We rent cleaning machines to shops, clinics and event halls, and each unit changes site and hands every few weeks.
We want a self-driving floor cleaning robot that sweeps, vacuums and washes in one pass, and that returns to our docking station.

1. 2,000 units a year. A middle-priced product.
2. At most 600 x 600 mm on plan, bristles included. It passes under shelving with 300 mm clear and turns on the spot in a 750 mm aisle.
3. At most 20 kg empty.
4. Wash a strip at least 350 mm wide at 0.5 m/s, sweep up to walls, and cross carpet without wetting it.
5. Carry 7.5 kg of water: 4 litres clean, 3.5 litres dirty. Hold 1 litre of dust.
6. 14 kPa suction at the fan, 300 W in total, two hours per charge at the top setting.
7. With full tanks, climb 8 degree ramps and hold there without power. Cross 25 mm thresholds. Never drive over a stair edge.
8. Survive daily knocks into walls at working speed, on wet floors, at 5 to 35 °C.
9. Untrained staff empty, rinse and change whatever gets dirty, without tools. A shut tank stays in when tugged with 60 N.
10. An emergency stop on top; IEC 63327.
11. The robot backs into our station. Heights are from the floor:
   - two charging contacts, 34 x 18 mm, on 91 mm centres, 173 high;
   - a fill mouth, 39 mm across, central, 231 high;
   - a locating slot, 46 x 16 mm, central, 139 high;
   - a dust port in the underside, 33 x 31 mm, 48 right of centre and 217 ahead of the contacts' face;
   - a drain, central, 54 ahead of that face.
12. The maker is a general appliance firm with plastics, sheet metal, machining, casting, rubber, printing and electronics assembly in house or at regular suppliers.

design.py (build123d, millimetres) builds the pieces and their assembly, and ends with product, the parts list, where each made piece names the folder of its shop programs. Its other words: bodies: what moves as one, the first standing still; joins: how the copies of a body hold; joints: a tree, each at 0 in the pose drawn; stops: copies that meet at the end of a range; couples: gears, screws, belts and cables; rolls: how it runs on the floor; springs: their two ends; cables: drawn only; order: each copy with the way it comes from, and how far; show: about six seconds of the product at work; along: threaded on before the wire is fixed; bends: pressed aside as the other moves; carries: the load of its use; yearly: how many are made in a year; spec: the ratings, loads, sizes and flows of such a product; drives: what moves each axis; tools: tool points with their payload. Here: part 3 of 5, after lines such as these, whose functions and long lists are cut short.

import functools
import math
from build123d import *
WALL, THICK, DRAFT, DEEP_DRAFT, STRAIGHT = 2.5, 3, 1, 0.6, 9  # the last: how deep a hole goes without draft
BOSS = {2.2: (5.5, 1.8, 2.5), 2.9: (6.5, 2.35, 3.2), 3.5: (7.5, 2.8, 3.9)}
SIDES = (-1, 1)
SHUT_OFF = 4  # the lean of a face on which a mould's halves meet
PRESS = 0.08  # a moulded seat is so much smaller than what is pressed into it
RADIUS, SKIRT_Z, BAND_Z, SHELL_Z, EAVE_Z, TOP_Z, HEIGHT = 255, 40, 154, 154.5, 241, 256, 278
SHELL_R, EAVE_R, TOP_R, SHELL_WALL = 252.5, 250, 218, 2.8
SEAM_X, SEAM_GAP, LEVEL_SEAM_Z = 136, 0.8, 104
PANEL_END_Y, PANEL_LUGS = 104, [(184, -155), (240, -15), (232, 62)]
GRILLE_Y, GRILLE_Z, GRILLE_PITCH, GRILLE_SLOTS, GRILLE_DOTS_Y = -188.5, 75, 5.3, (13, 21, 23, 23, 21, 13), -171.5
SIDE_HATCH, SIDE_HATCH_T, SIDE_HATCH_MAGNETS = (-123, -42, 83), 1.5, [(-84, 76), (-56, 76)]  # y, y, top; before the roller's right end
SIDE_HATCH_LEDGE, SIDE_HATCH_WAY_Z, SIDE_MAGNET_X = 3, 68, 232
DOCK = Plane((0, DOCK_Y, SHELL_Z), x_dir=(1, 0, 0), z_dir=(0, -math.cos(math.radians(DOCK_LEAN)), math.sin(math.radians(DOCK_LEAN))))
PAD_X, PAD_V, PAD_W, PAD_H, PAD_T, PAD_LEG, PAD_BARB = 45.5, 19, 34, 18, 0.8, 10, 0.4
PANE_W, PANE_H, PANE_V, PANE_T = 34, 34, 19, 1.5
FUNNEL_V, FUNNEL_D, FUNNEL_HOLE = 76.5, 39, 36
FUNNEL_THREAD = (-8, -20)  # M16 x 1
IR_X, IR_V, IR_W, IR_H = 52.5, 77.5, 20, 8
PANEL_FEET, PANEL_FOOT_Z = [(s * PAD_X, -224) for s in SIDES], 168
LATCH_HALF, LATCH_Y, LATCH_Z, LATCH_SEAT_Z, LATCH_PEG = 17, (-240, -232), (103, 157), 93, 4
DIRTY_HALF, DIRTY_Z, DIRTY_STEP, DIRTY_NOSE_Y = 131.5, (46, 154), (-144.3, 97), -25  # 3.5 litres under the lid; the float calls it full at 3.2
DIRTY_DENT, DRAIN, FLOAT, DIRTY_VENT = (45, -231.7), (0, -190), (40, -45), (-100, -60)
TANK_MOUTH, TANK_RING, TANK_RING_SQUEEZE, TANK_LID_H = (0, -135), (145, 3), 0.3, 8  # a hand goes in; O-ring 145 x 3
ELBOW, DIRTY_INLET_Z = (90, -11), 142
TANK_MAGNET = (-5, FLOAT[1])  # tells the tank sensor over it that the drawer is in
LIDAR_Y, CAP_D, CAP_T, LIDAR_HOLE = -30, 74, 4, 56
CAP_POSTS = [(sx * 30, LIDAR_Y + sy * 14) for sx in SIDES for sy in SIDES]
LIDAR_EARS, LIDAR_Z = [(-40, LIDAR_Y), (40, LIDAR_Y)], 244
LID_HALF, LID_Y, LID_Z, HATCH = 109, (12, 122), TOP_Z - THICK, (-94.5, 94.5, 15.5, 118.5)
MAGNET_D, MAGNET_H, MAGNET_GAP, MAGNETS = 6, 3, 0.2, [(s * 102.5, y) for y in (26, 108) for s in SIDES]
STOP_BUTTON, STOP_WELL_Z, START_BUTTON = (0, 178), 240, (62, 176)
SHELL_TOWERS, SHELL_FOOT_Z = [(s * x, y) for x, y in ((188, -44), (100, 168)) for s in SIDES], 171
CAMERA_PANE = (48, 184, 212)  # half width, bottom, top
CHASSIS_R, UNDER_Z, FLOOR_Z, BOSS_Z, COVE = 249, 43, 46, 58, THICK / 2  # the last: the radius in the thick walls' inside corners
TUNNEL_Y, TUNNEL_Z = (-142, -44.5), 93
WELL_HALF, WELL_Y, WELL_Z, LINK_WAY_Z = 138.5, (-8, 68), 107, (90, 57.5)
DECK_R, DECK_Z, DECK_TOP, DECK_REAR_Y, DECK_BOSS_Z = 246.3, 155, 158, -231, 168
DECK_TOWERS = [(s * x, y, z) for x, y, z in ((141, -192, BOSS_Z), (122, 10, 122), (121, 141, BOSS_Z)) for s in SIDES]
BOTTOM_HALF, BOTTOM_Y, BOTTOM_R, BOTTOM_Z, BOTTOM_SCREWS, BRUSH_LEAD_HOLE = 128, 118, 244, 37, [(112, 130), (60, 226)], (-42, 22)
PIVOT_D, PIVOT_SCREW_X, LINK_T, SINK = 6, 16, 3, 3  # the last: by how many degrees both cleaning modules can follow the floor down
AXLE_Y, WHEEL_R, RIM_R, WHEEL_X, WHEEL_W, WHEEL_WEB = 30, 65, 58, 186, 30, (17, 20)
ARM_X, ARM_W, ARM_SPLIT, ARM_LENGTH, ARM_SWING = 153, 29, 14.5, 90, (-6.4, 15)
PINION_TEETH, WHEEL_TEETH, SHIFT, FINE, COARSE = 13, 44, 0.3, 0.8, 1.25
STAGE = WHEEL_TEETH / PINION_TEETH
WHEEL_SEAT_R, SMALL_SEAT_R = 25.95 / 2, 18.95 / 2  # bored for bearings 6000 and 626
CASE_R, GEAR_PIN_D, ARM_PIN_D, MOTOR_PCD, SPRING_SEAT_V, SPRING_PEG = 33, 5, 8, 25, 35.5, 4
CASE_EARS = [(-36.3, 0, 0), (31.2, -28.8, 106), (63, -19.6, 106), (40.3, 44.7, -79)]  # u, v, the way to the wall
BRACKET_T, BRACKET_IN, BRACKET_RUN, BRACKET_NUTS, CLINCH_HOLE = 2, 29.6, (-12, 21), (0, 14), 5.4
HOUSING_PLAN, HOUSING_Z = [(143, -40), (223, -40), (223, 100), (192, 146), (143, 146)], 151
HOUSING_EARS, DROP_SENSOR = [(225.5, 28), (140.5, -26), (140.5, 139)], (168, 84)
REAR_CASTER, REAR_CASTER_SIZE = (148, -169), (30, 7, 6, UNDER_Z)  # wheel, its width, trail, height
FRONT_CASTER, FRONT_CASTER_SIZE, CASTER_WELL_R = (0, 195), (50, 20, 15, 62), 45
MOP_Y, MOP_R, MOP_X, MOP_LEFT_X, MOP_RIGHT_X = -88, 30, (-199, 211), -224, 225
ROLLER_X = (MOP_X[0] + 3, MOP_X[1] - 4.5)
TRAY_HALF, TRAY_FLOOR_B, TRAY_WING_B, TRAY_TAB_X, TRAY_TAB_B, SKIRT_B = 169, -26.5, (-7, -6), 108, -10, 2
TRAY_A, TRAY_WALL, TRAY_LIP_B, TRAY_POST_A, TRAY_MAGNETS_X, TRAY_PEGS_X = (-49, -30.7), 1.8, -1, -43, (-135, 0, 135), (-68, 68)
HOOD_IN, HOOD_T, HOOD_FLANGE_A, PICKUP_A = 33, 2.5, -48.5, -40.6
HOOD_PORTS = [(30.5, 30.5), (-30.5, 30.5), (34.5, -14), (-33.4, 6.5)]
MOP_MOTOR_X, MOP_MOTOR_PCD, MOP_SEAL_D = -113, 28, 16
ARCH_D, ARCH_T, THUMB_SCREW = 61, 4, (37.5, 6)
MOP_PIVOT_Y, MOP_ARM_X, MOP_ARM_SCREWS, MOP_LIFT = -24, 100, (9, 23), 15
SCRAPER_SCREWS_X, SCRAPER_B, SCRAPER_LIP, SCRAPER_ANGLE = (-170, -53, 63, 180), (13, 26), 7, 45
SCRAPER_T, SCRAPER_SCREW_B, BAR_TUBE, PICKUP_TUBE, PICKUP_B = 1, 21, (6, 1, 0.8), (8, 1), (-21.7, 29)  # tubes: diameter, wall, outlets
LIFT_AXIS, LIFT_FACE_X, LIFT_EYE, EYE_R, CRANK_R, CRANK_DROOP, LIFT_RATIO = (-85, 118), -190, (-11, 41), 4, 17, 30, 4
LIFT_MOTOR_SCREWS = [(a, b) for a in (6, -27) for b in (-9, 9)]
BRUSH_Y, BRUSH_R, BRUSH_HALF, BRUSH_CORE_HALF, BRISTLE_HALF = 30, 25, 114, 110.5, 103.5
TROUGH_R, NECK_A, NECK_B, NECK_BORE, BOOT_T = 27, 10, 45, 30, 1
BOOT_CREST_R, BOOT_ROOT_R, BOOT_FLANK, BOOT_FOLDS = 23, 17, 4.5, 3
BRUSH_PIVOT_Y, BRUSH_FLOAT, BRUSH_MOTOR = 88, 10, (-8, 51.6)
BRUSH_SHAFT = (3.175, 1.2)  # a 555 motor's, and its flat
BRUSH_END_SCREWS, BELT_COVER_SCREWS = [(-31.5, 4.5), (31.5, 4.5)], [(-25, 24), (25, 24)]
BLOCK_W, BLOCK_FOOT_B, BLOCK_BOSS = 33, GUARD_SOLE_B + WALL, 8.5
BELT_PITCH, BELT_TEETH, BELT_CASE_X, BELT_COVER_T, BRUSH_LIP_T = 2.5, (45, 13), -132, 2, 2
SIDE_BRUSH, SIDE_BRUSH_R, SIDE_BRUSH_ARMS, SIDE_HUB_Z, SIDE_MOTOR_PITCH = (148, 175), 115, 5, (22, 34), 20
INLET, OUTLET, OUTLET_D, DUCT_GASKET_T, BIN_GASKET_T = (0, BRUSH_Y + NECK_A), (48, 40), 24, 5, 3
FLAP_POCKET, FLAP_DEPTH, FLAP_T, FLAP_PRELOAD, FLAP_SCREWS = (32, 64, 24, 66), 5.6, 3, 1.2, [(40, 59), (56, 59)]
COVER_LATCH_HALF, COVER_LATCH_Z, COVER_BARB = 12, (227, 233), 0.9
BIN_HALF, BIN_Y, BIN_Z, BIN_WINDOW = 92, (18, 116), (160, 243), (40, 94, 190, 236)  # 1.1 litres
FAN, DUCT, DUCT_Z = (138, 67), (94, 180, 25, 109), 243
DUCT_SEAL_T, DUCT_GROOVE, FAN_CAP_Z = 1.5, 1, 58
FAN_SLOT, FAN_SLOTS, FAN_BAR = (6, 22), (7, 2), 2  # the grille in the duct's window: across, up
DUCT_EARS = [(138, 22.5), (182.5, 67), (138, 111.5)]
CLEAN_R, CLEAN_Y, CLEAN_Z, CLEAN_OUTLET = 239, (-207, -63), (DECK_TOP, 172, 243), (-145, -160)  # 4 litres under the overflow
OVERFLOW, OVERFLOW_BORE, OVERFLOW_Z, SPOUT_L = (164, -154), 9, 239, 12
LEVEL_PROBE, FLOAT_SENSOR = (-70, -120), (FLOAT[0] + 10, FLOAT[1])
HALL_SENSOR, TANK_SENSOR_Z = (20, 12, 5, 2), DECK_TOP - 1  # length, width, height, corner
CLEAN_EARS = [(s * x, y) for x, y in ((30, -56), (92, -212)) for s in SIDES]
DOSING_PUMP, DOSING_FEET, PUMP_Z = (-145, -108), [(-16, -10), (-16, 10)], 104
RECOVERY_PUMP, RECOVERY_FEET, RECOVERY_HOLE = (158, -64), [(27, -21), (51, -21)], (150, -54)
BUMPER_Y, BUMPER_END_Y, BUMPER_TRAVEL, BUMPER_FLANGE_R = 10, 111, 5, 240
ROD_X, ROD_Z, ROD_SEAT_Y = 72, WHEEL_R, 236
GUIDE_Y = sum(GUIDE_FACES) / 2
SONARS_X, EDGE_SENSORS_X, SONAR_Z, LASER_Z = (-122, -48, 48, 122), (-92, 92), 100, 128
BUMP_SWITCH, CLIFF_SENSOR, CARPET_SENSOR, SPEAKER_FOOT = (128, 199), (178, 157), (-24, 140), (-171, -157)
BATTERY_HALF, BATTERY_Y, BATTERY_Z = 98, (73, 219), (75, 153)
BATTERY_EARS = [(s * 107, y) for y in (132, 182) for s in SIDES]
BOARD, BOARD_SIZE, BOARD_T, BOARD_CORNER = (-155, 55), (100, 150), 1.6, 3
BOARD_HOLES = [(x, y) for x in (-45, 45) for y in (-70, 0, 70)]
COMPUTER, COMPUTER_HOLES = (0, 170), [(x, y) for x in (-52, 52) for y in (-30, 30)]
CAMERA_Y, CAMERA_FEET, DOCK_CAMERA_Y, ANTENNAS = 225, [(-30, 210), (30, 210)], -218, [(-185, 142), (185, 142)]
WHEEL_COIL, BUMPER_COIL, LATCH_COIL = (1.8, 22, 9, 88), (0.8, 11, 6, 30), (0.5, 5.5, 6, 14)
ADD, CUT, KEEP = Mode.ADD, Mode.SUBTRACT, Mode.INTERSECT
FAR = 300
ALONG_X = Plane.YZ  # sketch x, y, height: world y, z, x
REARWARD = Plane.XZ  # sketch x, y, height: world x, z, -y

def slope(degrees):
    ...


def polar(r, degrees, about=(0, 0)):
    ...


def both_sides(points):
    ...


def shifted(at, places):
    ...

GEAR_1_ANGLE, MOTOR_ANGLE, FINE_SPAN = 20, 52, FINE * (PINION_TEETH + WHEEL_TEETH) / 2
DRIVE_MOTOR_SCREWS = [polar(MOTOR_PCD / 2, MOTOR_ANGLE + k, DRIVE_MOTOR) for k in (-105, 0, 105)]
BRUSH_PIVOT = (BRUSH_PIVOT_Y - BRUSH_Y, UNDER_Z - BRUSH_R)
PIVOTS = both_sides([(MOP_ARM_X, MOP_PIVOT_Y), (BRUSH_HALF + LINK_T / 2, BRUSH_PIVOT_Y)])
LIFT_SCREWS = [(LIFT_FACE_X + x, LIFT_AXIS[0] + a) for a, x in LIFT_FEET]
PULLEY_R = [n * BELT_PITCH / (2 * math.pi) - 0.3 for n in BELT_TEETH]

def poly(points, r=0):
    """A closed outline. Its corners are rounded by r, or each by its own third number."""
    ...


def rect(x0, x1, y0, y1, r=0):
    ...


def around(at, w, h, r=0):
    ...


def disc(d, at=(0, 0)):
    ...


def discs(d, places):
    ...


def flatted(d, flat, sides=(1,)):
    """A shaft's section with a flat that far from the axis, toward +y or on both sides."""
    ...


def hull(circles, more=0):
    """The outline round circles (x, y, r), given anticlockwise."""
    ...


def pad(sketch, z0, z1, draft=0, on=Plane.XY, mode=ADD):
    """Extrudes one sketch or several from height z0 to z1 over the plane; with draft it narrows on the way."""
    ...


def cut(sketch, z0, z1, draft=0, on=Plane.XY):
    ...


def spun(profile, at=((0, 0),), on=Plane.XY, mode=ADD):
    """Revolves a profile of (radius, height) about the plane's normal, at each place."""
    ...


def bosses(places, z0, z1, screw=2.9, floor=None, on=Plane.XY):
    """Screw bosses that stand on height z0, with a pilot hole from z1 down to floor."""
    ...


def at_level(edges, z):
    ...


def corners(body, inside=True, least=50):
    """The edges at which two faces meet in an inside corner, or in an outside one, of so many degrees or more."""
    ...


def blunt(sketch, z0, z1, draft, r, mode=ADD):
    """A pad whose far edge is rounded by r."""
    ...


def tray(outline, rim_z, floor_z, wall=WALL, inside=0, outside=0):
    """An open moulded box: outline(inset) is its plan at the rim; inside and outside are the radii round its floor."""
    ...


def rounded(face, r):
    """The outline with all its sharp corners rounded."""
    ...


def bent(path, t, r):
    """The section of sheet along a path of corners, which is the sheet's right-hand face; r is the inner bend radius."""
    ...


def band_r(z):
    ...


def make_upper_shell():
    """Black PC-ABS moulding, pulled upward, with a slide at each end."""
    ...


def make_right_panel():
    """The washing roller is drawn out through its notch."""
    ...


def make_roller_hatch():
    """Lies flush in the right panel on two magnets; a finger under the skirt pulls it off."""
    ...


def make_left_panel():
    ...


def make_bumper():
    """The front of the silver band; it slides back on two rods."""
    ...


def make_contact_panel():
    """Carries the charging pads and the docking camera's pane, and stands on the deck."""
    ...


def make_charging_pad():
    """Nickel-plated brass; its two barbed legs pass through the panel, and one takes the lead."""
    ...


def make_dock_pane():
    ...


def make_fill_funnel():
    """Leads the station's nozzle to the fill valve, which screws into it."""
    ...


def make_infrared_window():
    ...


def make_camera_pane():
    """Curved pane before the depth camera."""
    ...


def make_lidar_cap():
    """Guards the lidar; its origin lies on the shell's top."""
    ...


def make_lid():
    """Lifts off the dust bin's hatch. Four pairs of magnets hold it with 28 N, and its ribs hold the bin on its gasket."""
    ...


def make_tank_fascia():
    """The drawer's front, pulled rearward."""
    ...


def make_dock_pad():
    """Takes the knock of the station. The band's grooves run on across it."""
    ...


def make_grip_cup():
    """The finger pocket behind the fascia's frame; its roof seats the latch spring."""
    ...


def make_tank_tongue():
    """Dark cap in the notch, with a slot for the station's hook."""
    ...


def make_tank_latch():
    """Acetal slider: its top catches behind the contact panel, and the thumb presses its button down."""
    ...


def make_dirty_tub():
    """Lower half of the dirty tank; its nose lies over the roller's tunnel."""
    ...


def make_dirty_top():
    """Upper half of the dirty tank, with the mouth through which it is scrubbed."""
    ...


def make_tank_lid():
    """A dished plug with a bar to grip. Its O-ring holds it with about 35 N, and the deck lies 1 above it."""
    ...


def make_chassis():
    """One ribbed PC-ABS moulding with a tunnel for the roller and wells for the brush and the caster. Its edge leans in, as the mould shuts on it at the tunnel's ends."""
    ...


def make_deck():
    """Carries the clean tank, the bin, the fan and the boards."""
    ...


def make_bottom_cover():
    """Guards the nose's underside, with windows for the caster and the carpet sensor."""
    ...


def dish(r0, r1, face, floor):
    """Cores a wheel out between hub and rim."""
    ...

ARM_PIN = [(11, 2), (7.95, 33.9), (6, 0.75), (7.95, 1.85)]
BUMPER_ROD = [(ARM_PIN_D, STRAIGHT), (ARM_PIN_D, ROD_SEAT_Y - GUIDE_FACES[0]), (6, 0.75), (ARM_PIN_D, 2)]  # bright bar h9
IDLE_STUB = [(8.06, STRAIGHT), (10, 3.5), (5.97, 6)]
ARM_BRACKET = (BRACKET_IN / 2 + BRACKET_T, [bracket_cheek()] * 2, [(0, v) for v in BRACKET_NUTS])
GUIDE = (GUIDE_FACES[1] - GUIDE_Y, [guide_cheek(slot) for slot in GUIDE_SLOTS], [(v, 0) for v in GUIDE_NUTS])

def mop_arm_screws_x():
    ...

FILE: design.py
def brush_end_outline(chin):
    """A side plate with its link to the pivot; chin is its lower front corner."""
    a, b = BRUSH_PIVOT
    link = lambda u: (u, b + (a - u) * slope(SINK))  # it comes down flat on the pivot's cap
    return poly([(-chin[0], chin[1], 5), (*chin, 5), (35, -1, 4), (*link(35), 2), (*link(a - 7), 1), (a - 7, b - 7, 5), (a + 7, b - 7, 6.5), (a + 7, b + 7, 6.5),
                 (34, b + 11, 2), (31, 32, 3), (-32, 32, 4), (-35, 9, 4), (-35, -1, 4)])


def brush_end(way, chin):
    face = way * BRUSH_HALF
    pad(brush_end_outline(chin) - disc(PIVOT_D + 0.2, BRUSH_PIVOT) - discs(BOSS[2.9][2], BRUSH_END_SCREWS), face, face + way * LINK_T)


def bearing_seat(way, through):
    """A boss with the seat of a 626 bearing."""
    face = way * BRUSH_HALF
    pad(disc(24), face + way, face + way * BLOCK_BOSS, DEEP_DRAFT)
    spun([(r, face + way * z) for r, z in ((0, 0), (10, 0), (SMALL_SEAT_R, 0.5), (SMALL_SEAT_R, 6), (7, 6), (7, through), (0, through))], mode=CUT)


def belt_plan(inset):
    return hull([(0, 0, 21.7), (*BRUSH_MOTOR, 19.5)], -inset)


def block_outline(more, foot):
    r = BLOCK_W / 2 + more
    return (disc(2 * r) + rect(-r, r, foot, 0) & rect(-FAR, FAR, foot, FAR)).face()


def make_brush_idle_end():
    """The right side plate: a fork, open below, for the bearing block."""
    with BuildPart() as end:
        brush_end(1, (26, -14))
        cut(block_outline(0.1, -BRUSH_R), BRUSH_HALF, BRUSH_HALF + LINK_T)
    return end.part


def make_bearing_block():
    """Comes out of the fork with the brush, and off its stub for the hair to be pulled away."""
    face, back = BRUSH_HALF, BRUSH_HALF + LINK_T + 0.1
    with BuildPart() as block_:
        pad(block_outline(0, BLOCK_FOOT_B), back, face, DRAFT)
        pad(block_outline(2.5, BLOCK_FOOT_B), back, back + 1.3)
        bearing_seat(1, 6.7)
    return block_.part


def make_belt_case():
    """The left side plate: it carries the motor and encloses the belt."""
    face, back, chin, wall = -BRUSH_HALF, -BRUSH_HALF - LINK_T, (17, -21.7), 2.2
    with BuildPart() as case:
        pad(belt_plan(0), face, BELT_CASE_X, DEEP_DRAFT)
        brush_end(-1, chin)
        with BuildPart() as root:  # the radius between the wall and the plate
            pad(belt_plan(0), face, back - wall, DEEP_DRAFT)
            pad(belt_plan(-wall), face, back)
            fillet(corners(root), wall / 2)
            pad(brush_end_outline(chin), face, back - wall, mode=KEEP)
        blunt(belt_plan(wall), BELT_CASE_X, back, DEEP_DRAFT, wall / 2, CUT)
        bearing_seat(-1, BLOCK_BOSS)
        fillet(at_level(corners(case), back), wall / 2)
        bosses(BELT_COVER_SCREWS, back, BELT_CASE_X, floor=back)
        cut([disc(13.8, BRUSH_MOTOR)] + discs(3.8, shifted(BRUSH_MOTOR, BRUSH_MOTOR_HOLES)), face, back)  # the play sets the belt
    return case.part


def belt_cover_outline():
    with BuildSketch() as outline:
        add(hull([(0, 0, 21.5), (*BELT_COVER_SCREWS[1], 5.5), (*BRUSH_MOTOR, 19.3), (*BELT_COVER_SCREWS[0], 5.5)]))
        add(discs(BOSS[2.9][2], BELT_COVER_SCREWS), mode=CUT)
    return outline.sketch.face()


def make_belt_cover():
    with BuildPart() as cover:
        pad(belt_cover_outline(), 0, BELT_COVER_T)
    return cover.part


def pulley_section(k):
    """Teeth for a T2.5 belt."""
    count, r = BELT_TEETH[k], PULLEY_R[k]
    return poly([polar(r - depth, (n + at) * 360 / count) for n in range(count) for at, depth in ((-0.17, 0), (0.17, 0), (0.3, 0.8), (0.7, 0.8))])


def make_brush_pulley():
    with BuildPart() as pulley:
        pad(pulley_section(0), 0, 7)
        pad(disc(2 * PULLEY_R[0] + 2.4), 7, 8)
        dish(5.6, PULLEY_R[0] - 3, 0, 5.5)
        cut(flatted(5.95, 2.38, SIDES), 0, 8)
    return pulley.part


def make_motor_pulley():
    with BuildPart() as pulley:
        pad(disc(2 * PULLEY_R[1] + 3), 0, 1)
        pad(pulley_section(1), 1, 8.5)
        cut(flatted(BRUSH_SHAFT[0] - PRESS / 2, BRUSH_SHAFT[1]), 0, 8.5)
    return pulley.part


def boot_path():
    """(radius, z) along the bellows' outside, to its flange."""
    r, low = NECK_BORE / 2 + WALL + BOOT_T, BRUSH_R + NECK_B
    cuff = r - 0.6  # stretched over the neck
    radii = [cuff, *[BOOT_CREST_R, BOOT_ROOT_R] * (BOOT_FOLDS - 1), BOOT_CREST_R, r]
    return [(cuff, low - 7), *[(radius, low + 3 + k * BOOT_FLANK) for k, radius in enumerate(radii)], (r, WELL_Z - BOOT_T), (r + 5, WELL_Z - BOOT_T)]


def make_suction_boot():
    """Rubber bellows from the floating neck to the chassis, soft enough to let the brush sink by its weight. It is pulled onto the neck at the bench, and its self-adhesive flange finds the cone in the well's roof."""
    with BuildPart() as boot:
        revolve(Plane.XZ * bent(boot_path(), BOOT_T, 0.8), Axis.Z)
    return boot.part


def flap_pocket(inset):
    x0, x1, y0, y1 = FLAP_POCKET
    return rect(x0 + inset, x1 - inset, y0 + inset, y1 - inset, 4 - inset)


def flap_outline():
    return (flap_pocket(1.5) - discs(BOSS[2.9][2], FLAP_SCREWS)).face()


def make_dust_flap():
    """Closes the bin's outlet and comes out with the bin. Its sloping seat bends it by 1.2 and the fan draws it tight; the station's suction opens it."""
    with BuildPart() as flap:
        pad(flap_outline(), 0, FLAP_T)
    return flap.part


def make_side_brush():
    """TPU: a hub with five drooping arms, each ending in three tines that reach 7 past the shell. The arms are half as wide as the
    cliff sensor's window over them. Its origin lies on the floor."""
    hub, r, fork = SIDE_HUB_Z, SIDE_BRUSH_R, SIDE_BRUSH_R / 2
    tines = [Pos(fork, 0) * Rot(0, 0, a) * rect(0, fork - 1, -1.1, 1.1, 0.9) for a in (-11, 0, 11)]
    with BuildSketch() as star:
        add(disc(44))
        with PolarLocations(0, SIDE_BRUSH_ARMS):
            add([rect(18, fork, -2.1, 2.1), rect(fork - 2, fork + 17, -4.6, 4.6, 1), *tines])
    with BuildPart() as brush:
        spun([(0, hub[0]), (20, hub[0]), (r - 1, 0), (r + 1, 0), (r + 1, 1.8), (20.5, hub[0] + 2.8), (0, hub[0] + 2.8)])
        pad(star.sketch, 0, hub[1], mode=KEEP)
        pad(disc(13), hub[0] + 1, hub[1], DRAFT)
        cut(flatted(6, 2.5), hub[1], hub[0] + THICK)
        cut(disc(3.2), hub[0], hub[0] + THICK)
    return brush.part


# ======== Dust bin, fan duct and clean tank

def bin_plan(inset):
    return rect(inset - BIN_HALF, BIN_HALF - inset, BIN_Y[0] + inset, BIN_Y[1] - inset, 8 - inset)


FILTER_X = 75.5


def window(more):
    """The air's way from the bin into the duct."""
    y0, y1, z0, z1 = BIN_WINDOW
    return rect(y0 - more, y1 + more, z0 - more, z1 + more, 4 + more / 2)


def make_dust_bin():
    (z0, z1), r, seat = BIN_Z, NECK_BORE / 2, BIN_Z[0] + FLAP_DEPTH
    with BuildPart() as box:
        tray(bin_plan, z1, z0)
        with BuildPart():  # the inlet's chimney on the rear wall
            pad(rect(-r - 4.4, r + 4.4, -20, INLET[1] + r + 4.4, r), z0 + 1, z0 + 58, DEEP_DRAFT)
            cut(rect(-r - 2, r + 2, -20, INLET[1] + r + 2, r - 2.4), z0 + 58, z0 + 1, DEEP_DRAFT)
            pad(bin_plan(1), z1, z0, DRAFT, mode=KEEP)
        fillet([edge for edge in corners(box) if edge.center().Z < z0 + 50], WALL / 2)
        with BuildPart():  # the filter's guides
            pad([rect(FILTER_X - 2.7, FILTER_X, y - 9, y + 9) for y in BIN_Y], z0 + 1, z1 - 6, DEEP_DRAFT)
            pad(bin_plan(1), z1, z0, DRAFT, mode=KEEP)
        # a pocket in the floor for the flap, and its sloping seat
        pad(flap_pocket(-1.4), z0 + 1, seat + 2, DRAFT)
        cut(flap_pocket(0), z0, seat, DRAFT)
        with BuildPart():
            pad(disc(OUTLET_D + 3, OUTLET), seat, seat - 2)
            pad(poly([(OUTLET[1] + 15, seat), (OUTLET[1] - 15, seat), (OUTLET[1] - 15, seat - FLAP_PRELOAD)]), 0, FAR, on=ALONG_X, mode=KEEP)
        bosses(FLAP_SCREWS, seat + 2, seat + 7, floor=seat)
        cut([disc(NECK_BORE + 1, INLET)], z0, z0 + WALL)
        cut(disc(OUTLET_D, OUTLET), z0, seat + 2)
        cut(window(-1), BIN_HALF - 5, BIN_HALF + 1, on=ALONG_X)
        pad([rect(0.5 - COVER_LATCH_HALF, COVER_LATCH_HALF - 0.5, y - COVER_BARB, y + COVER_BARB) for y in BIN_Y], z1, COVER_LATCH_Z[1], DEEP_DRAFT)  # for the cover's loops
    return box.part


def make_bin_cover():
    """The bin is lifted by its two finger pockets; its two loops snap under the bin's ribs, and a fingernail lifts them off."""
    top, grips, (low, catch) = BIN_Z[1] + WALL, [(s * 20, 84) for s in SIDES], COVER_LATCH_Z
    lean = (top - catch) * slope(SHUT_OFF)
    with BuildPart() as cover:
        pad(bin_plan(0), BIN_Z[1], top)
        for y, s in zip(BIN_Y, SIDES):
            pad(rect(-COVER_LATCH_HALF - 4, COVER_LATCH_HALF + 4, y - s, y + s * 1.9), BIN_Z[1], top)
            pad(rect(-COVER_LATCH_HALF - 4, COVER_LATCH_HALF + 4, y, y + s * 1.9), BIN_Z[1], low, DEEP_DRAFT)
            cut(rect(-COVER_LATCH_HALF - lean, COVER_LATCH_HALF + lean, y - s * lean, y + s * 4), top, catch, SHUT_OFF)
            cut(poly([(y, low + 3), (y, low), (y + s, low)]), -FAR, FAR, on=ALONG_X)  # lead-in
        with BuildPart():
            pad(bin_plan(WALL), BIN_Z[1], BIN_Z[1] - 4, DRAFT)
            cut(bin_plan(WALL + 1.8), BIN_Z[1] - 4, BIN_Z[1], DRAFT)
        pad([around(at, 28, 44, 9) for at in grips], top - 1, top - 15, DRAFT)
        cut([around(at, 23.6, 39.6, 7) for at in grips], top, top - 12.8, DRAFT)
    return cover.part


def bin_gasket_outline():
    """A narrow ring round the riser and one round the flap: squeezed from 3 to 2, they push the bin up with 16 N."""
    with BuildSketch() as outline:
        add([disc(NECK_BORE + 10, INLET), flap_pocket(-4), rect(INLET[0], OUTLET[0], INLET[1] - 5, INLET[1] + 5)])
        fillet([v for v in outline.vertices() if 1 < abs(v.Y - INLET[1]) < 6], 2)
        add([disc(NECK_BORE + 1, INLET), rect(*FLAP_POCKET, 1)], mode=CUT)
    return outline.sketch.face()


def make_bin_gasket():
    with BuildPart() as gasket:
        pad(bin_gasket_outline(), 0, BIN_GASKET_T)
    return gasket.part


def duct_gasket_outline():
    """Squeezed from 5 to 3.5 as the bin wedges down beside it."""
    return (Pos(0, -DECK_TOP) * (window(6) - window(0))).face()


def make_duct_gasket():
    with BuildPart() as gasket:
        pad(duct_gasket_outline(), 0, DUCT_GASKET_T)
    return gasket.part


def duct_plan(inset):
    x0, x1, y0, y1 = DUCT
    return rect(x0 + inset, x1 - inset, y0 + inset, y1 - inset, 6 - inset)


def duct_seal_outline(more=0):
    return (duct_plan(-more) - duct_plan(4 + more)).face()

def make_duct_seal():
    """Foam under the duct's rim, squeezed from 1.5 to the depth of its groove."""
    with BuildPart() as seal:
        pad(duct_seal_outline(), 0, DUCT_SEAL_T)
    return seal.part


def make_fan_duct():
    """A hood over the fan that draws through the bin's filter. Its ribs hold the fan down against the 32 N of its own suction,
    and its grille keeps fingers from the impeller while the bin is out."""
    x0, (y0, y1, z0, z1) = DUCT[0], BIN_WINDOW
    with BuildSketch() as grille:
        with Locations(((y0 + y1) / 2, (z0 + z1) / 2)), GridLocations(*(size + FAN_BAR for size in FAN_SLOT), *FAN_SLOTS):
            SlotOverall(FAN_SLOT[1], FAN_SLOT[0], rotation=90)
    with BuildPart() as duct:
        pad(discs(BOSS[2.9][0] + 0.4, DUCT_EARS), DECK_TOP, DECK_TOP + 10, DEEP_DRAFT)
        tray(duct_plan, DECK_TOP, DUCT_Z, inside=WALL / 2, outside=1)
        pad([Pos(*FAN) * Rot(0, 0, 45 + k * 90) * rect(19, 34, -1, 1) for k in range(4)], DUCT_Z - 1, DECK_TOP + THICK + FAN_CAP_Z - 0.7, DEEP_DRAFT)
        cut(discs(BOSS[2.9][1], DUCT_EARS), DECK_TOP, DECK_TOP + 10)
        cut(grille.sketch, x0, x0 + 6, DRAFT, ALONG_X)
    return duct.part


def make_fan_cap():
    """Rubber ring between the fan's cone and the duct's ribs."""
    with BuildPart() as cap:
        spun([(19, 54.95), (26, 49.6), (25.8, FAN_CAP_Z), (19.1, FAN_CAP_Z)])
    return cap.part


def make_fan_seat():
    """Rubber cup that grips the fan and sits in the deck."""
    with BuildPart() as seat:
        spun([(24, -THICK), (26.5, -THICK), (27.6, 1 - THICK), (27.6, 0), (35, 0, 1), (34.8, 17), (32.6, 17), (31.3, 15.5), (31.3, THICK), (24, THICK)])
    return seat.part


def clean_plan(inset):
    return rounded((disc(2 * (CLEAN_R - inset)) & rect(-FAR, FAR, CLEAN_Y[0] + inset, CLEAN_Y[1] - inset)).face(), 12 - inset)


def make_clean_tub():
    """Its standpipe vents the tank, and leads an overfill through a hose and a relief valve out under the robot."""
    floor, weld, _ = CLEAN_Z
    r, spout = OVERFLOW_BORE / 2, floor - SPOUT_L
    bore = lambda z: r + abs(z - weld) * slope(DEEP_DRAFT)
    with BuildPart() as tub:
        pad([around((x, y + math.copysign(2, -134 - y)), 13, 15, 4) for x, y in CLEAN_EARS], weld, weld - THICK)
        tray(clean_plan, weld, floor)
        cut(discs(BOSS[3.5][2], CLEAN_EARS), weld, weld - THICK)
        spun([(0, floor + 1), (3.4, floor + 1), (2.8, spout), (0, spout)], [CLEAN_OUTLET])  # for 4 mm hose
        cut(disc(3.2, CLEAN_OUTLET), floor + WALL, spout, DEEP_DRAFT)
        spun([(0, spout), (r + 1.3, spout), (r + 1.7, floor + 1), (r + 2.7, floor + 1), (r + 1.8, OVERFLOW_Z), (0, OVERFLOW_Z)], [OVERFLOW])  # for 11 mm hose
        spun([(0, spout), (bore(spout), spout), (r, weld), (bore(OVERFLOW_Z), OVERFLOW_Z), (0, OVERFLOW_Z)], [OVERFLOW], mode=CUT)
    return tub.part


FILL_DEPTH = 34.7  # from the docking face to the clean tank's wall
FILL_Z = DOCK.from_local_coords((0, FUNNEL_V, -FILL_DEPTH)).Z


def make_clean_top():
    _, weld, top = CLEAN_Z
    with BuildPart() as cover:
        tray(clean_plan, weld, top)
        pad([rect(x - 1, x + 1, -180, -80) for x in (-110, -40, 40, 110)], top - 1, top - 40, DEEP_DRAFT)  # baffles
        cut(disc(14, (0, FILL_Z)), -CLEAN_Y[0] - 5, -CLEAN_Y[0] + 1, on=REARWARD)
        cut(disc(14, LEVEL_PROBE), top, top - WALL)
    return cover.part


def make_main_board():
    with BuildPart() as board:
        pad(around((0, 0), *BOARD_SIZE, BOARD_CORNER) - discs(3.2, BOARD_HOLES), 0, BOARD_T)
    return board.part


# ======== Bought parts

def screw(d, length, head, high, point):
    """Pan head with a cross recess."""
    tip = (0.1 * d, 0.8 * d) if point else (0.39 * d, 0.12 * d)
    with BuildPart() as part:
        spun([(0, -length), (tip[0], -length), (d / 2, tip[1] - length), (d / 2, 0), (head / 2, 0), (head / 2, 0.5 * high), (0.32 * head, high), (0, high)])
        cut([around((0, 0), 0.55 * head, 0.13 * head), around((0, 0), 0.13 * head, 0.55 * head)], high, 0.45 * high)
    return part.part


def ring(bore, outside, high, z=0):
    with BuildPart() as part:
        pad(disc(outside) - disc(bore), z, z + high)
    return part.part


def coil_spring(coil, fitted):
    wire, outside, *_ = coil
    return ring(outside - 2 * wire, outside, fitted)


def turned(profile):
    with BuildPart() as part:
        spun(profile)
    return part.part


def rod(d, length):
    return turned([(0, 0), (d / 2, 0), (d / 2, length), (0, length)])


def dowel(d, length):
    return turned([(0, 0), (0.4 * d, 0), (d / 2, 0.1 * d), (d / 2, length - 0.1 * d), (0.4 * d, length), (0, length)])


def nut(bore, flats, high, collar=0):
    with BuildPart() as part:
        pad(poly([polar(flats / math.sqrt(3), k * 60) for k in range(6)]) - disc(bore), 0, high)
        if collar:
            spun([(bore / 2, high), (0.47 * flats, high), (0.4 * flats, high + collar), (bore / 2, high + collar)])
    return part.part


def e_clip():
    with BuildPart() as clip:
        pad(disc(12) - disc(6) - poly([(0, 0), (-2.6, 1.5), (-2.8, 7), (2.8, 7), (2.6, 1.5)]), 0, 0.7)
    return clip.part


def motor_case(steps, pilot, shaft_d, holes):
    """Face at z = 0, body below it: steps of (diameter, length); M3 holes in the face."""
    profile, z = [(0, pilot[1]), (pilot[0] / 2, pilot[1]), (pilot[0] / 2, 0)], 0
    for d, length in steps:
        profile += [(d / 2 - 0.6, z), (d / 2, z - 0.6), (d / 2, z - length + 0.6), (d / 2 - 0.6, z - length)][(profile[-1] == (d / 2 - 0.6, z)):]
        z -= length
    with BuildPart() as case:
        spun(profile + [(0, z)])
        cut(disc(shaft_d + 0.06), pilot[1], -14)
        cut(discs(3, holes), 0, -6)
    return case.part


def motor_shaft(d, length, flat, flat_from, tapped=0, sides=(1,)):
    with BuildPart() as output:
        spun([(0, -13.9), (d / 2, -13.9), (d / 2, length - 0.3), (d / 2 - 0.3, length), (0, length)])
        cut([rect(-d, d, s * flat, s * d) for s in sides], flat_from, length)
        if tapped:
            cut(disc(3), length, length - tapped)
    return output.part


MOP_MOTOR_HOLES = [polar(MOP_MOTOR_PCD / 2, k * 90) for k in range(4)]
BRUSH_MOTOR_HOLES, SIDE_MOTOR_HOLES = both_sides([(MOTOR_PCD / 2, 0)]), both_sides([(SIDE_MOTOR_PITCH / 2, 0)])
LIFT_MOTOR_HOLES = [(-a, b) for a, b in LIFT_MOTOR_SCREWS]
DRIVE_MOTOR_HOLES = [polar(MOTOR_PCD / 2, k) for k in (-105, 0, 105)]


def make_lift_motor():
    with BuildPart() as motor:
        pad(rect(-13, 33, -16, 16, 3), 0, -21)
        pad(disc(24, (3, -10.5)), 33, 64, on=Plane.YZ)
        cut(disc(6.06), 0, -14)
        cut(discs(3, LIFT_MOTOR_HOLES), 0, -6)
    return motor.part


def make_fan():
    with BuildPart() as fan:
        spun([(30, 0), (32, 0), (32, 45, 2), (15, 58, 3), (14.5, 64), (13, 64), (13.4, 57, 3), (30, 44.5)])
        spun([(2.53, 38), (2.53, 22), (0, 22), (0, 3), (17, 3), (17, 30), (26, 34), (26, 38)])
        pad([Rot(0, 0, k * 45) * rect(16, 31, -0.8, 0.8) for k in range(8)], 3, 37)
    return fan.part


def make_impeller():
    with BuildPart() as impeller:
        pad([Rot(0, 0, k * 40) * Pos(5, 0) * Rot(0, 0, 40) * rect(0, 24, -0.5, 0.5) for k in range(9)], 39.5, 56)
        spun([(0, 39), (27.5, 39), (27.5, 45), (12, 55.5), (0, 55.5)], mode=KEEP)
        spun([(0, 22.1), (2.5, 22.1), (2.5, 39), (27.5, 39), (27.5, 40.5), (8, 43), (3, 56), (0, 57)])
    return impeller.part


def make_lidar():
    """Its ears bear on z = 0."""
    with BuildPart() as base:
        spun([(0, -18), (30, -18, 3), (30, 6), (6.03, 6), (6.03, -6), (0, -6)])
        pad(rect(-45, 45, -6, 6, 4) - disc(20) - discs(BOSS[2.9][2], [(x, 0) for x, _ in LIDAR_EARS]), 0, -WALL)
    return base.part


def make_lidar_head():
    with BuildPart() as head:
        spun([(0, -5.9), (6, -5.9), (6, 7), (26, 7), (26, 29.5, 2), (0, 29.5)])
        cut(discs(9, [(s * 9, 21) for s in SIDES]), -21, -30, on=Plane.XZ)
    return head.part


def make_caster_stem(size):
    """Its origin lies where it bears on the chassis; M8 stem."""
    with BuildPart() as stem:
        spun([(0, 12), (3.4, 12), (4, 11.4), (4, 0), (size[0] * 0.37, 0), (size[0] * 0.37, -2.5), (4, -2.5), (4, -7.5), (0, -7.5)])
    return stem.part


def make_caster_fork(size, ramp=None):
    """With a ramp, the cheeks run forward on a tangent from the wheel, and lift it onto a step that is higher than its axle."""
    wheel, width, trail, high = size
    axle, r = wheel / 2 - high, wheel * 0.37
    front = [(r * 0.6, -6), (5 - trail, axle - 5, 4)]
    if ramp:
        reach, angle = ramp
        y, z = polar(wheel / 2 - 0.3, angle - 90, (-trail, axle))
        front = [(reach, -6, 1), (reach, z + (reach - y) * slope(angle), 2), (y - 1, z - slope(angle), 2)]
    with BuildPart() as fork:
        pad(disc(2 * r) - disc(8.06), -2.55, -8)
        cheek = poly([(-r * 0.8, -6), *front, (-5 - trail, axle - 5, 4), (-trail - 7, axle + 8, 4)])
        for s in SIDES:
            pad(cheek, s * (width / 2 + 0.4), s * (width / 2 + 3), on=ALONG_X)
        pad(disc(4, (-trail, axle)), -width / 2 - 3.5, width / 2 + 3.5, on=ALONG_X)
    return fork.part


def make_caster_wheel(size):
    r, half = size[0] / 2, size[1] / 2
    return turned([(2.03, -half), (5, -half), (6, 1 - half), (r - 6, 1 - half), (r - 5, -half), (r, -half, half / 2), (r, half, half / 2), (r - 5, half), (r - 6, half - 1), (6, half - 1), (5, half), (2.03, half)])


def make_brush_roller():
    """Six rows of nylon bristles in a shallow V on a PP core."""
    half = BRUSH_CORE_HALF
    rows = Face(Wire.make_polygon([polar(r, k * 60 + a) for k in range(6) for r, a in ((11, -9), (BRUSH_R, -3), (BRUSH_R, 3), (11, 9))]))
    with BuildPart() as roller:
        add(Solid.extrude_linear_with_rotation(rows, (0, 0, 0), (0, 0, BRISTLE_HALF), 70))
        mirror(about=Plane.XY)
        spun([(0, -half), (16, -half), (16, 2.5 - half), (12.5, 2.5 - half), (12.5, half - 2.5), (16, half - 2.5), (16, half), (0, half)])
        cut(disc(8), half, half - 16)
        cut(disc(8), -half, 1.5 - half)
        cut(flatted(8, 3.05, SIDES), -half, 10 - half)
    return roller.part


def make_belt():
    circles = [(0, 0, PULLEY_R[0]), (*BRUSH_MOTOR, PULLEY_R[1])]
    with BuildPart() as belt:
        pad(hull(circles, 0.9) - hull(circles), 0, 6)
    return belt.part


def make_filter():
    """Pleats in a frame that fills the bin's right end."""
    z0, z1 = BIN_Z[0] + WALL, BIN_Z[1] - 4
    with BuildPart() as element:
        blunt(bin_plan(WALL + 0.15), z1, z0, DRAFT, WALL / 2)
        pad(rect(FILTER_X + 0.05, FAR, 0, FAR), 0, FAR, mode=KEEP)
        ys = range(BIN_Y[0] + 14, BIN_Y[1] - 14, 5)
        cut([poly([(FILTER_X, y), (FILTER_X + 10, y + 2), (FILTER_X, y + 4)]) for y in ys], z0 + 5, z1 - 5)
    return element.part


def make_battery():
    (y0, y1), (z0, z1) = BATTERY_Y, BATTERY_Z
    with BuildPart() as pack:
        pad(rect(-BATTERY_HALF, BATTERY_HALF, y0, y1, 6), z0, z1)
        cut([around((-84 + 28 * k, y0 + 63), 24, 112, 3) for k in range(7)], z1, z1 - 1)  # a panel over each cell
        pad([around((x - math.copysign(3, x), y), 18, 14, 3) for x, y in BATTERY_EARS], z0, z0 + THICK)
        cut(discs(BOSS[3.5][2], BATTERY_EARS), z0, z0 + THICK)
        pad(around((y1 - 55, z1 - 30), 22, 10, 2), -BATTERY_HALF, -BATTERY_HALF - 6, on=ALONG_X)  # keyed socket
    return pack.part


def make_computer():
    with BuildPart() as module:
        pad(around((0, 0), 112, 68, 3) - discs(BOSS[2.9][2], COMPUTER_HOLES), 0, 2)
        pad(around((0, 2), 70, 46), 2, 8)
        pad([around((-33 + 6 * k, 2), 1.6, 46) for k in range(12)], 8, 22)
        pad([around((x, -29), 14, 10) for x in (-30, -10, 10, 30)] + [around((s * 50, 0), 12, 30) for s in SIDES], 2, 10)
    return module.part


def make_depth_camera():
    """Its foot bears on z = 0."""
    mid = (CAMERA_PANE[1] + CAMERA_PANE[2]) / 2 - DECK_BOSS_Z
    with BuildPart() as camera:
        pad(around((0, mid), 90, 25, 11), 10, -11, on=REARWARD)
        pad(rect(-36, 36, -20, -7, 2) - discs(BOSS[2.9][2], [(x, y - CAMERA_Y) for x, y in CAMERA_FEET]), 0, 2)
        pad(rect(-24, 24, -10, -7), 2, mid)
        cut(discs(10, [(x, mid) for x in (-30, -8, 30)]), -11, -9.5, on=REARWARD)
    return camera.part


def footed(body, z0, z1, reach=12):
    """A small unit with one screw foot, which bears on z = 0 at reach toward -y."""
    pad(body, z0, z1)
    pad(rect(-4, 4, -reach - 4, -3, 1.5) - disc(BOSS[2.9][2], (0, -reach)), 0, 2)


def make_dock_camera():
    with BuildPart() as camera:
        footed(around((0, 0), 24, 8, 1), -6, 17, 14)
        pad(disc(11, (0, 5.5)), -3, -7, on=REARWARD)
    return camera.part


def make_cliff_sensor():
    with BuildPart() as sensor:
        footed(around((0, 0), 12, 12, 1), FLOOR_Z - BOSS_Z, 2)
        pad(around((0, 0), 8, 8, 1), FLOOR_Z - BOSS_Z, UNDER_Z - BOSS_Z)
    return sensor.part


def make_edge_sensor():
    """Its window looks down at 45 degrees, at the floor 165 ahead of the front caster: the robot stops in 135 at worst."""
    with BuildPart() as sensor:
        pad(disc(16), 0, -14)
        cut(poly([(-5, 0), (2, -7), (7, 0)]), -3.5, 3.5, on=ALONG_X)
    return sensor.part


def make_bumper_switch():
    with BuildPart() as switch:
        footed(around((0, 0), 12, 10, 1), 0, 12)
        cut(rect(-2.2, 2.2, -1, 6), 2.5, 12)
    return switch.part


def block(w, d, h, r=1):
    with BuildPart() as part:
        pad(around((0, 0), w, d, r), 0, h)
    return part.part


def make_speaker():
    """Its foot bears on the origin; it faces the grille."""
    way = Vector(-math.sqrt(band_r(GRILLE_Z) ** 2 - GRILLE_Y ** 2), GRILLE_Y, 0).normalized()
    face = Plane(way * 245 + Vector(-SPEAKER_FOOT[0], -SPEAKER_FOOT[1], GRILLE_Z - BOSS_Z), x_dir=(0, 0, 1), z_dir=way)
    with BuildPart() as speaker:
        spun([(0, -3), (4, -3.5), (14.5, 0), (17, 0), (17, -8), (8, -9), (8, -13), (0, -13)], on=face)
        pad(hull([(0, 0, 4), (face.origin.X - 5 * way.X, face.origin.Y - 5 * way.Y, 3.5)]) - disc(BOSS[2.9][2]), 0, 2)
    return speaker.part


def make_dosing_pump():
    """Its foot bears on z = 0."""
    with BuildPart() as pump:
        spun([(0, -27), (2.5, -27), (2.5, -17), (11, -17), (11, 17), (2.5, 17), (2.5, 24), (0, 24)], on=Plane((0, 0, 12), z_dir=(0, 1, 0)))
        pad(rect(-21, 5, -15, 15, 2) - discs(BOSS[2.9][2], DOSING_FEET), 0, 2)
    return pump.part


def make_recovery_pump():
    """Its foot bears on z = 0."""
    with BuildPart() as pump:
        pad(rect(-17, 15, 1, 34, 4), -16, 16, on=ALONG_X)
        pad(disc(29, (0, 16)), 16, 60, on=ALONG_X)
        pad(rect(20, 58, -26, 5, 2) - discs(BOSS[2.9][2], RECOVERY_FEET), 0, 2)
        pad(disc(8, (0, 24)), 16, 26, on=REARWARD)
        pad(disc(8, (-8, 10)), 33, 42)
    return pump.part


def make_stop_button():
    """The panel's face lies at z = 0."""
    return turned([(0, -34), (7, -34), (7, -12), (8, -12), (8, 0), (11, 0), (11, 4), (6, 4), (6, 10), (17, 10), (17, 17, 4), (0, 20)])


def make_inlet_elbow():
    """Its flange bears under the deck at z = 0, and its spigot points at the drawer."""
    low = DIRTY_INLET_Z - DECK_Z
    with BuildPart() as elbow:
        spun([(0, low - 5.5), (5.5, low - 5.5, 2), (5.5, -3), (10.5, -3), (10.5, 0), (8, 0), (8, 9), (4, 9), (4, 18), (0, 18)])
        spun([(0, 0), (4, 0), (4, 21), (3.2, 23), (0, 23)], [(0, low)], REARWARD)
        cut(disc(6), 18, low - 3.5)
        cut(disc(5.5, (0, low)), 0, 23, on=REARWARD)
    return elbow.part


def make_inlet_valve():
    """A grommet for the elbow's spigot, which ends in a duckbill; its flange bears on z = 0."""
    with BuildPart() as valve:
        spun([(0, 2), (9, 2), (9, 0), (7.15, 0), (7.15, -WALL), (8.5, -WALL), (7, -5), (5.5, -5), (5.5, -20), (0, -20)])
        cut([poly([(s * 0.8, -20), (s * 6, -20), (s * 6, -10)]) for s in SIDES], -6, 6, on=ALONG_X)
        spun([(0, 2), (5.5, 2), (3.85, 0), (3.85, -11), (0, -17)], mode=CUT)
    return valve.part


def make_thumb_screw():
    """Its collar bears on z = 0."""
    with BuildPart() as screw_:
        spun([(0, -8), (1.2, -8), (1.5, -7.7), (1.5, 0), (3, 0), (3, 5), (6, 5), (6, 7.5), (0, 7.5)])
        cut([disc(0.8, polar(6.1, k * 15)) for k in range(24)], 5, 7.5)
    return screw_.part


def make_fill_valve():
    """Its head bears on z = 0; the stem reaches into the clean tank."""
    with BuildPart() as valve:
        spun([(0, -37), (4.3, -37), (5, -36), (5, -22), (8, -22), (8, 0), (10.5, 0), (10.5, 3, 1), (7, 3), (6.5, 1.5), (0, 2.2)])
        cut([around((0, s * 9), 2, 5) for s in SIDES], 3, 1.8)  # for a pin key
    return valve.part


# ======== Places

FLIP, TURN_BACK = Rot(180, 0, 0), Rot(0, 180, 0)
MOP = Pos(0, MOP_Y, MOP_R) * ALONG_X.location
BRUSH = Pos(0, BRUSH_Y, BRUSH_R)
BRUSH_SIDE = BRUSH * ALONG_X.location
LIFT = ALONG_X.location * Pos(*LIFT_AXIS, LIFT_FACE_X)
ON_DOCK = DOCK.location
SPRING_X, SPRING_Z = ARM_X + ARM_SPLIT, (WHEEL_R + SPRING_SEAT_V, HOUSING_Z - WALL)
LATCH_SPRING = (0, LATCH_Y[0] + WALL / 2, LATCH_SEAT_Z)
BRACKETS, GUIDES = [Pos(s * SPRING_X, AXLE_Y + ARM_LENGTH, FLOOR_Z) for s in SIDES], [Pos(s * ROD_X, GUIDE_Y, FLOOR_Z) * Rot(0, 0, 90) for s in SIDES]
CLINCH_NUTS = [place * Pos(*at) for places, (*_, nuts) in ((BRACKETS, ARM_BRACKET), (GUIDES, GUIDE)) for place in places for at in nuts]
REAR_CASTERS = [Pos(*at, UNDER_Z) for at in both_sides([REAR_CASTER])]
NOSE_CASTER = Pos(*FRONT_CASTER, FRONT_CASTER_SIZE[3])
CLIFFS = [Pos(s * CLIFF_SENSOR[0], CLIFF_SENSOR[1], BOSS_Z) * Rot(0, 0, -s * 90) for s in SIDES]
SWITCHES = [Pos(*at, BOSS_Z) for at in both_sides([BUMP_SWITCH])]
STOP_AT, START_AT = Pos(*STOP_BUTTON, STOP_WELL_Z), Pos(*START_BUTTON, TOP_Z)
FORWARD = Rot(-90, 0, 0)  # a piece's z along +y


def on_arm(side, at=(0, 0), out=0, turn=0):
    """A place on a drive module; the left one mirrors the right."""
    frame = Plane((side * ARM_X, AXLE_Y, WHEEL_R), x_dir=(0, 1, 0), z_dir=(side, 0, 0))
    return frame.location * Pos(at[0], side * at[1], out) * Rot(0, 0, side * turn)


def meshed(wheel_turn, toward):
    """The turn of a pinion whose teeth fall into those of its wheel."""
    return toward + 180 + 180 / PINION_TEETH - (wheel_turn - toward) * STAGE


GEAR_2_TURN = meshed(0, 0)
GEAR_1_TURN = meshed(GEAR_2_TURN, GEAR_1_ANGLE)
PINION_TURN = meshed(GEAR_1_TURN, MOTOR_ANGLE)
LIFT_CRANK = LIFT * Rot(0, 0, 180 + CRANK_DROOP) * FLIP


def leftward(frame, at, x):
    return frame * Pos(*at, x) * TURN_BACK


def caster_axle(place, size):
    return place * Pos(0, -size[2], size[0] / 2 - size[3]) * ALONG_X.location


def sonar_face(x):
    return BUMPER_Y + math.sqrt(band_r(SONAR_Z) ** 2 - (abs(x) + 8) ** 2)


def from_above(places, z):
    return [Pos(*at[:2], z) for at in places]


def from_below(places, z):
    return [Pos(*at[:2], z) * FLIP for at in places]


# Screws by size and by what they hold
SCREWS = {
    "Screw 2.2x9.5": {"lidar cap": from_below(CAP_POSTS, TOP_Z - SHELL_WALL)},
    "Screw 2.9x6.5": {
        "mop arms": [MOP * Pos(a, HOOD_IN + HOOD_T + BRACKET_T, x) * FORWARD for x in mop_arm_screws_x() for a in MOP_ARM_SCREWS],
        "scraper": [MOP * Pos(-HOOD_IN - HOOD_T, SCRAPER_SCREW_B, x) * Rot(0, -90, 0) for x in SCRAPER_SCREWS_X]},
    "Screw 2.9x9.5": {
        "flap": from_below(FLAP_SCREWS, BIN_Z[0] + FLAP_DEPTH - FLAP_T),
        "left case": [on_arm(-1, at, ARM_SPLIT + THICK) for at in CASE_EARS],
        "right case": [on_arm(1, at, ARM_SPLIT + THICK) for at in CASE_EARS],
        "wheel housings": from_below(both_sides(HOUSING_EARS), UNDER_Z),
        "mop pivots": from_below([(x + s * PIVOT_SCREW_X, y) for x, y in PIVOTS[:2] for s in SIDES], UNDER_Z - THICK),
        "brush pivots": from_below([(x + s * PIVOT_SCREW_X, y) for x, y in PIVOTS[2:] for s in SIDES], UNDER_Z - THICK),
        "belt case": [leftward(BRUSH_SIDE, at, -BRUSH_HALF - LINK_T) for at in BRUSH_END_SCREWS],
        "brush end": [BRUSH_SIDE * Pos(*at, BRUSH_HALF + LINK_T) for at in BRUSH_END_SCREWS],
        "belt cover": [leftward(BRUSH_SIDE, at, BELT_CASE_X - BELT_COVER_T) for at in BELT_COVER_SCREWS],
        "sensors": [place * Pos(0, -12, 2) for place in CLIFFS + SWITCHES] + from_above([SPEAKER_FOOT], BOSS_Z + 2),
        "pumps": from_above(shifted(DOSING_PUMP, DOSING_FEET) + shifted(RECOVERY_PUMP, RECOVERY_FEET), PUMP_Z + 2),
        "duct": from_below(DUCT_EARS, DECK_Z),
        "electrics": from_above(shifted(BOARD, BOARD_HOLES), DECK_BOSS_Z + BOARD_T) + from_above(shifted(COMPUTER, COMPUTER_HOLES) + CAMERA_FEET + [(0, DOCK_CAMERA_Y)], DECK_BOSS_Z + 2),
        "contact panel": from_above(PANEL_FEET, PANEL_FOOT_Z + WALL),
        "side panels": from_below(both_sides(PANEL_LUGS), UNDER_Z - WALL),
        "bottom cover": from_below(both_sides(BOTTOM_SCREWS), UNDER_Z - WALL),
        "lidar": from_below(LIDAR_EARS, LIDAR_Z - WALL)},
    "Screw 2.9x13": {
        "mop drive end": [leftward(MOP, at, MOP_X[0] - THICK - WALL * (at[0] > 0)) for at in HOOD_PORTS],
        "mop idle end": [MOP * Pos(*at, MOP_X[1] + ARCH_T) for at in HOOD_PORTS]},
    "Screw 3.5x13": {
        "battery": from_above(BATTERY_EARS, BATTERY_Z[0] + THICK),
        "deck": [Pos(x, y, z + THICK) for x, y, z in DECK_TOWERS],
        "clean tank": from_above(CLEAN_EARS, CLEAN_Z[1]),
        "upper shell": from_above(SHELL_TOWERS, SHELL_FOOT_Z + THICK)},
    "Screw M3x6": {
        "lift motor": [leftward(LIFT, at, -BRACKET_T) for at in LIFT_MOTOR_SCREWS]},
    "Screw M3x8": {
        "lift bracket": from_below(LIFT_SCREWS, TUNNEL_Z),
        "lift crank": [LIFT_CRANK * Pos(0, 0, 18)],
        "left motor": [on_arm(-1, at, THICK) for at in DRIVE_MOTOR_SCREWS],
        "right motor": [on_arm(1, at, THICK) for at in DRIVE_MOTOR_SCREWS],
        "brush motor": [leftward(BRUSH_SIDE, at, -BRUSH_HALF - LINK_T) for at in shifted(BRUSH_MOTOR, BRUSH_MOTOR_HOLES)],
        "mop motor": [MOP * Pos(*at, MOP_MOTOR_X + THICK) for at in MOP_MOTOR_HOLES],
        "side motors": from_below(both_sides(shifted(SIDE_BRUSH, SIDE_MOTOR_HOLES)), UNDER_Z)},
    "Screw M4x8": {
        "left wheel": [on_arm(-1, out=59.8)],
        "right wheel": [on_arm(1, out=59.8)],
        "drive modules": [place * Pos(0, 0, -THICK) * FLIP for place in CLINCH_NUTS[:4]],
        "bumper guides": [place * Pos(0, 0, -THICK) * FLIP for place in CLINCH_NUTS[4:]]},
}


def copies(piece, places):
    return [place * piece for place in places]


def screwed(name, piece):
    return copies(piece, [place for group in SCREWS[name].values() for place in group])


def on_arms(piece, at=(0, 0), out=0, turn=0):
    return copies(piece, [on_arm(s, at, out, turn) for s in SIDES])


if __name__ == "__main__":
    roller_end, stub = ROLLER_X[1] + 2, IDLE_STUB[0][1]
    small_bearings = [leftward(BRUSH_SIDE, (0, 0), -BRUSH_HALF), BRUSH_SIDE * Pos(0, 0, BRUSH_HALF), MOP * Pos(0, 0, MOP_X[1] + 1)]
    wheel_bearings = [on_arm(s, out=out) for s in SIDES for out in (4, ARM_W - THICK)]
    brush_motor, mop_motor = leftward(BRUSH_SIDE, BRUSH_MOTOR, -BRUSH_HALF), MOP * Pos(0, 0, MOP_MOTOR_X)
    side_motors = from_below(both_sides([SIDE_BRUSH]), FLOOR_Z)
    pins = [on_arm(s, (ARM_LENGTH, 0), ARM_SPLIT - BRACKET_IN / 2 - BRACKET_T - ARM_PIN[0][1]) for s in SIDES]
    rods = [Pos(s * ROD_X, ROD_SEAT_Y + BUMPER_ROD[0][1], ROD_Z) * Rot(90, 0, 0) for s in SIDES]
    nose_wall = Plane((ELBOW[0], DIRTY_NOSE_Y - (DIRTY_INLET_Z - LEVEL_SEAM_Z) * slope(DRAFT), DIRTY_INLET_Z), x_dir=(1, 0, 0), z_dir=(0, 1, slope(DRAFT)))
    magnets = (from_above(MAGNETS, LID_Z - MAGNET_H) + from_above(MAGNETS, LID_Z - 2 * MAGNET_H - MAGNET_GAP)
               + [Pos(x, MOP_Y + TRAY_POST_A, MOP_R + b) for b in (SKIRT_B - MAGNET_H, SKIRT_B) for x in TRAY_MAGNETS_X]
               + [ALONG_X.location * Pos(*at, x) for x in (SIDE_MAGNET_X, SIDE_MAGNET_X - MAGNET_GAP - MAGNET_H) for at in SIDE_HATCH_MAGNETS]
               + from_above([TANK_MAGNET], DIRTY_Z[1] - MAGNET_H))
    assembly = Compound(children=[
        Pos() * make_chassis(),  # Chassis-1
        Pos() * make_deck(),  # Deck-1
        Pos() * make_bottom_cover(),  # Bottom cover-1
        Pos() * make_upper_shell(),  # Upper shell-1
        Pos() * make_left_panel(),  # Left panel-1
        Pos() * make_right_panel(),  # Right panel-1
        Pos() * make_roller_hatch(),  # Roller hatch-1
        Pos() * make_bumper(),  # Bumper-1
        Pos() * make_contact_panel(),  # Contact panel-1
        *copies(make_charging_pad(), [ON_DOCK * Pos(s * PAD_X, PAD_V) for s in SIDES]),  # Charging pad
        ON_DOCK * Pos(0, PANE_V, -PANE_T) * make_dock_pane(),  # Dock pane-1
        ON_DOCK * Pos(0, FUNNEL_V) * make_fill_funnel(),  # Fill funnel-1
        ON_DOCK * Pos(0, FUNNEL_V, FUNNEL_THREAD[0]) * make_fill_valve(),  # Fill valve-1
        *copies(make_infrared_window(), [ON_DOCK * Pos(s * IR_X, IR_V, -SHELL_WALL) for s in SIDES]),  # Infrared window
        *copies(block(16, 9, 7), [ON_DOCK * Pos(s * IR_X, IR_V, -SHELL_WALL - 8.5) for s in SIDES]),  # Infrared receiver
        Pos() * make_camera_pane(),  # Camera pane-1
        Pos(0, LIDAR_Y, TOP_Z) * make_lidar_cap(),  # Lidar cap-1
        Pos(0, LIDAR_Y, LIDAR_Z) * make_lidar(),  # Lidar-1
        Pos(0, LIDAR_Y, LIDAR_Z) * make_lidar_head(),  # Lidar head-1
        Pos() * make_lid(),  # Lid-1
        *copies(rod(MAGNET_D, MAGNET_H), magnets),  # Magnet
        STOP_AT * make_stop_button(),  # Stop button-1
        START_AT * turned([(0, -22), (7, -22), (7, -12), (8, -12), (8, 0), (9.5, 0), (8.5, 1.5), (6.2, 1.5), (6, 1), (0, 1)]),  # Start button-1

        *copies(nut(16, 19, 3), [STOP_AT * Pos(0, 0, -WALL - 3), START_AT * Pos(0, 0, -SHELL_WALL - 3), Pos(*ELBOW, DECK_TOP)]),  # Button nut
        *copies(turned([(0, -5), (4.4, -5), (5, -4), (5, 0), (6.5, 0), (6, 1), (0, 1.2)]), from_above(SHELL_TOWERS, TOP_Z)),  # Hole plug

        Pos() * make_dirty_tub(),  # Dirty tub-1
        Pos() * make_dirty_top(),  # Dirty top-1
        Pos() * make_tank_fascia(),  # Tank fascia-1
        Pos() * make_dock_pad(),  # Dock pad-1
        Pos() * make_grip_cup(),  # Grip cup-1
        Pos() * make_tank_tongue(),  # Tank tongue-1
        Pos() * make_tank_latch(),  # Tank latch-1
        Pos(*LATCH_SPRING) * coil_spring(LATCH_COIL, LATCH_Z[0] - LATCH_SEAT_Z),  # Latch spring-1
        Pos(*TANK_MOUTH, DIRTY_Z[1] - TANK_LID_H) * make_tank_lid(),  # Tank lid-1
        Pos(*TANK_MOUTH, DIRTY_Z[1] - TANK_LID_H / 2) * Torus(sum(TANK_RING) / 2, TANK_RING[1] / 2),  # Lid ring-1
        Pos(*DIRTY_VENT, DIRTY_Z[1]) * rod(28, 0.3),  # Vent membrane-1
        nose_wall.location * make_inlet_valve(),  # Inlet valve-1
        Pos(*ELBOW, DECK_Z) * make_inlet_elbow(),  # Inlet elbow-1
        Pos(*DRAIN, DIRTY_Z[0]) * turned([(0, 1), (4, 1), (4, 0), (7, 0), (7, WALL), (11, WALL), (11, 6), (8, 7), (8, 20), (0, 22)]),  # Drain valve-1
        Pos(*FLOAT, DIRTY_Z[1] - WALL) * turned([(0, -40), (6, -40), (6, -38), (3, -38), (3, -35), (12, -35, 3), (12, -17, 3), (3, -17), (3, -3), (9, -3), (9, 0), (0, 0)]),  # Float-1
        Pos() * make_clean_tub(),  # Clean tub-1
        Pos() * make_clean_top(),  # Clean top-1
        *copies(turned([(5.2, 2), (9, 2), (9, 0), (7.15, 0), (7.15, -WALL), (8.5, -WALL), (7, -5), (4.75, -5), (4.75, 1)]),
                [ON_DOCK * Pos(0, FUNNEL_V, -FILL_DEPTH), Pos(*LEVEL_PROBE, CLEAN_Z[2])]),  # Grommet
        Pos(*LEVEL_PROBE, CLEAN_Z[2] + 2) * turned([(0, -78), (3, -78, 2), (3, -11), (4.4, -11), (5, -9), (5, 0), (9, 0), (9, 4, 1), (0, 4)]),  # Level probe-1
        Pos(*OVERFLOW, FLOOR_Z) * turned([(4.5, -THICK), (6, -THICK), (6, 0), (8, 0), (8, 14), (6, 14), (5.5, 26), (4.5, 26), (4.5, 8), (0, 8), (0, 7), (4.5, 7)]),  # Relief valve-1
        Pos(*FLOAT_SENSOR, DECK_TOP) * block(*HALL_SENSOR),  # Float sensor-1
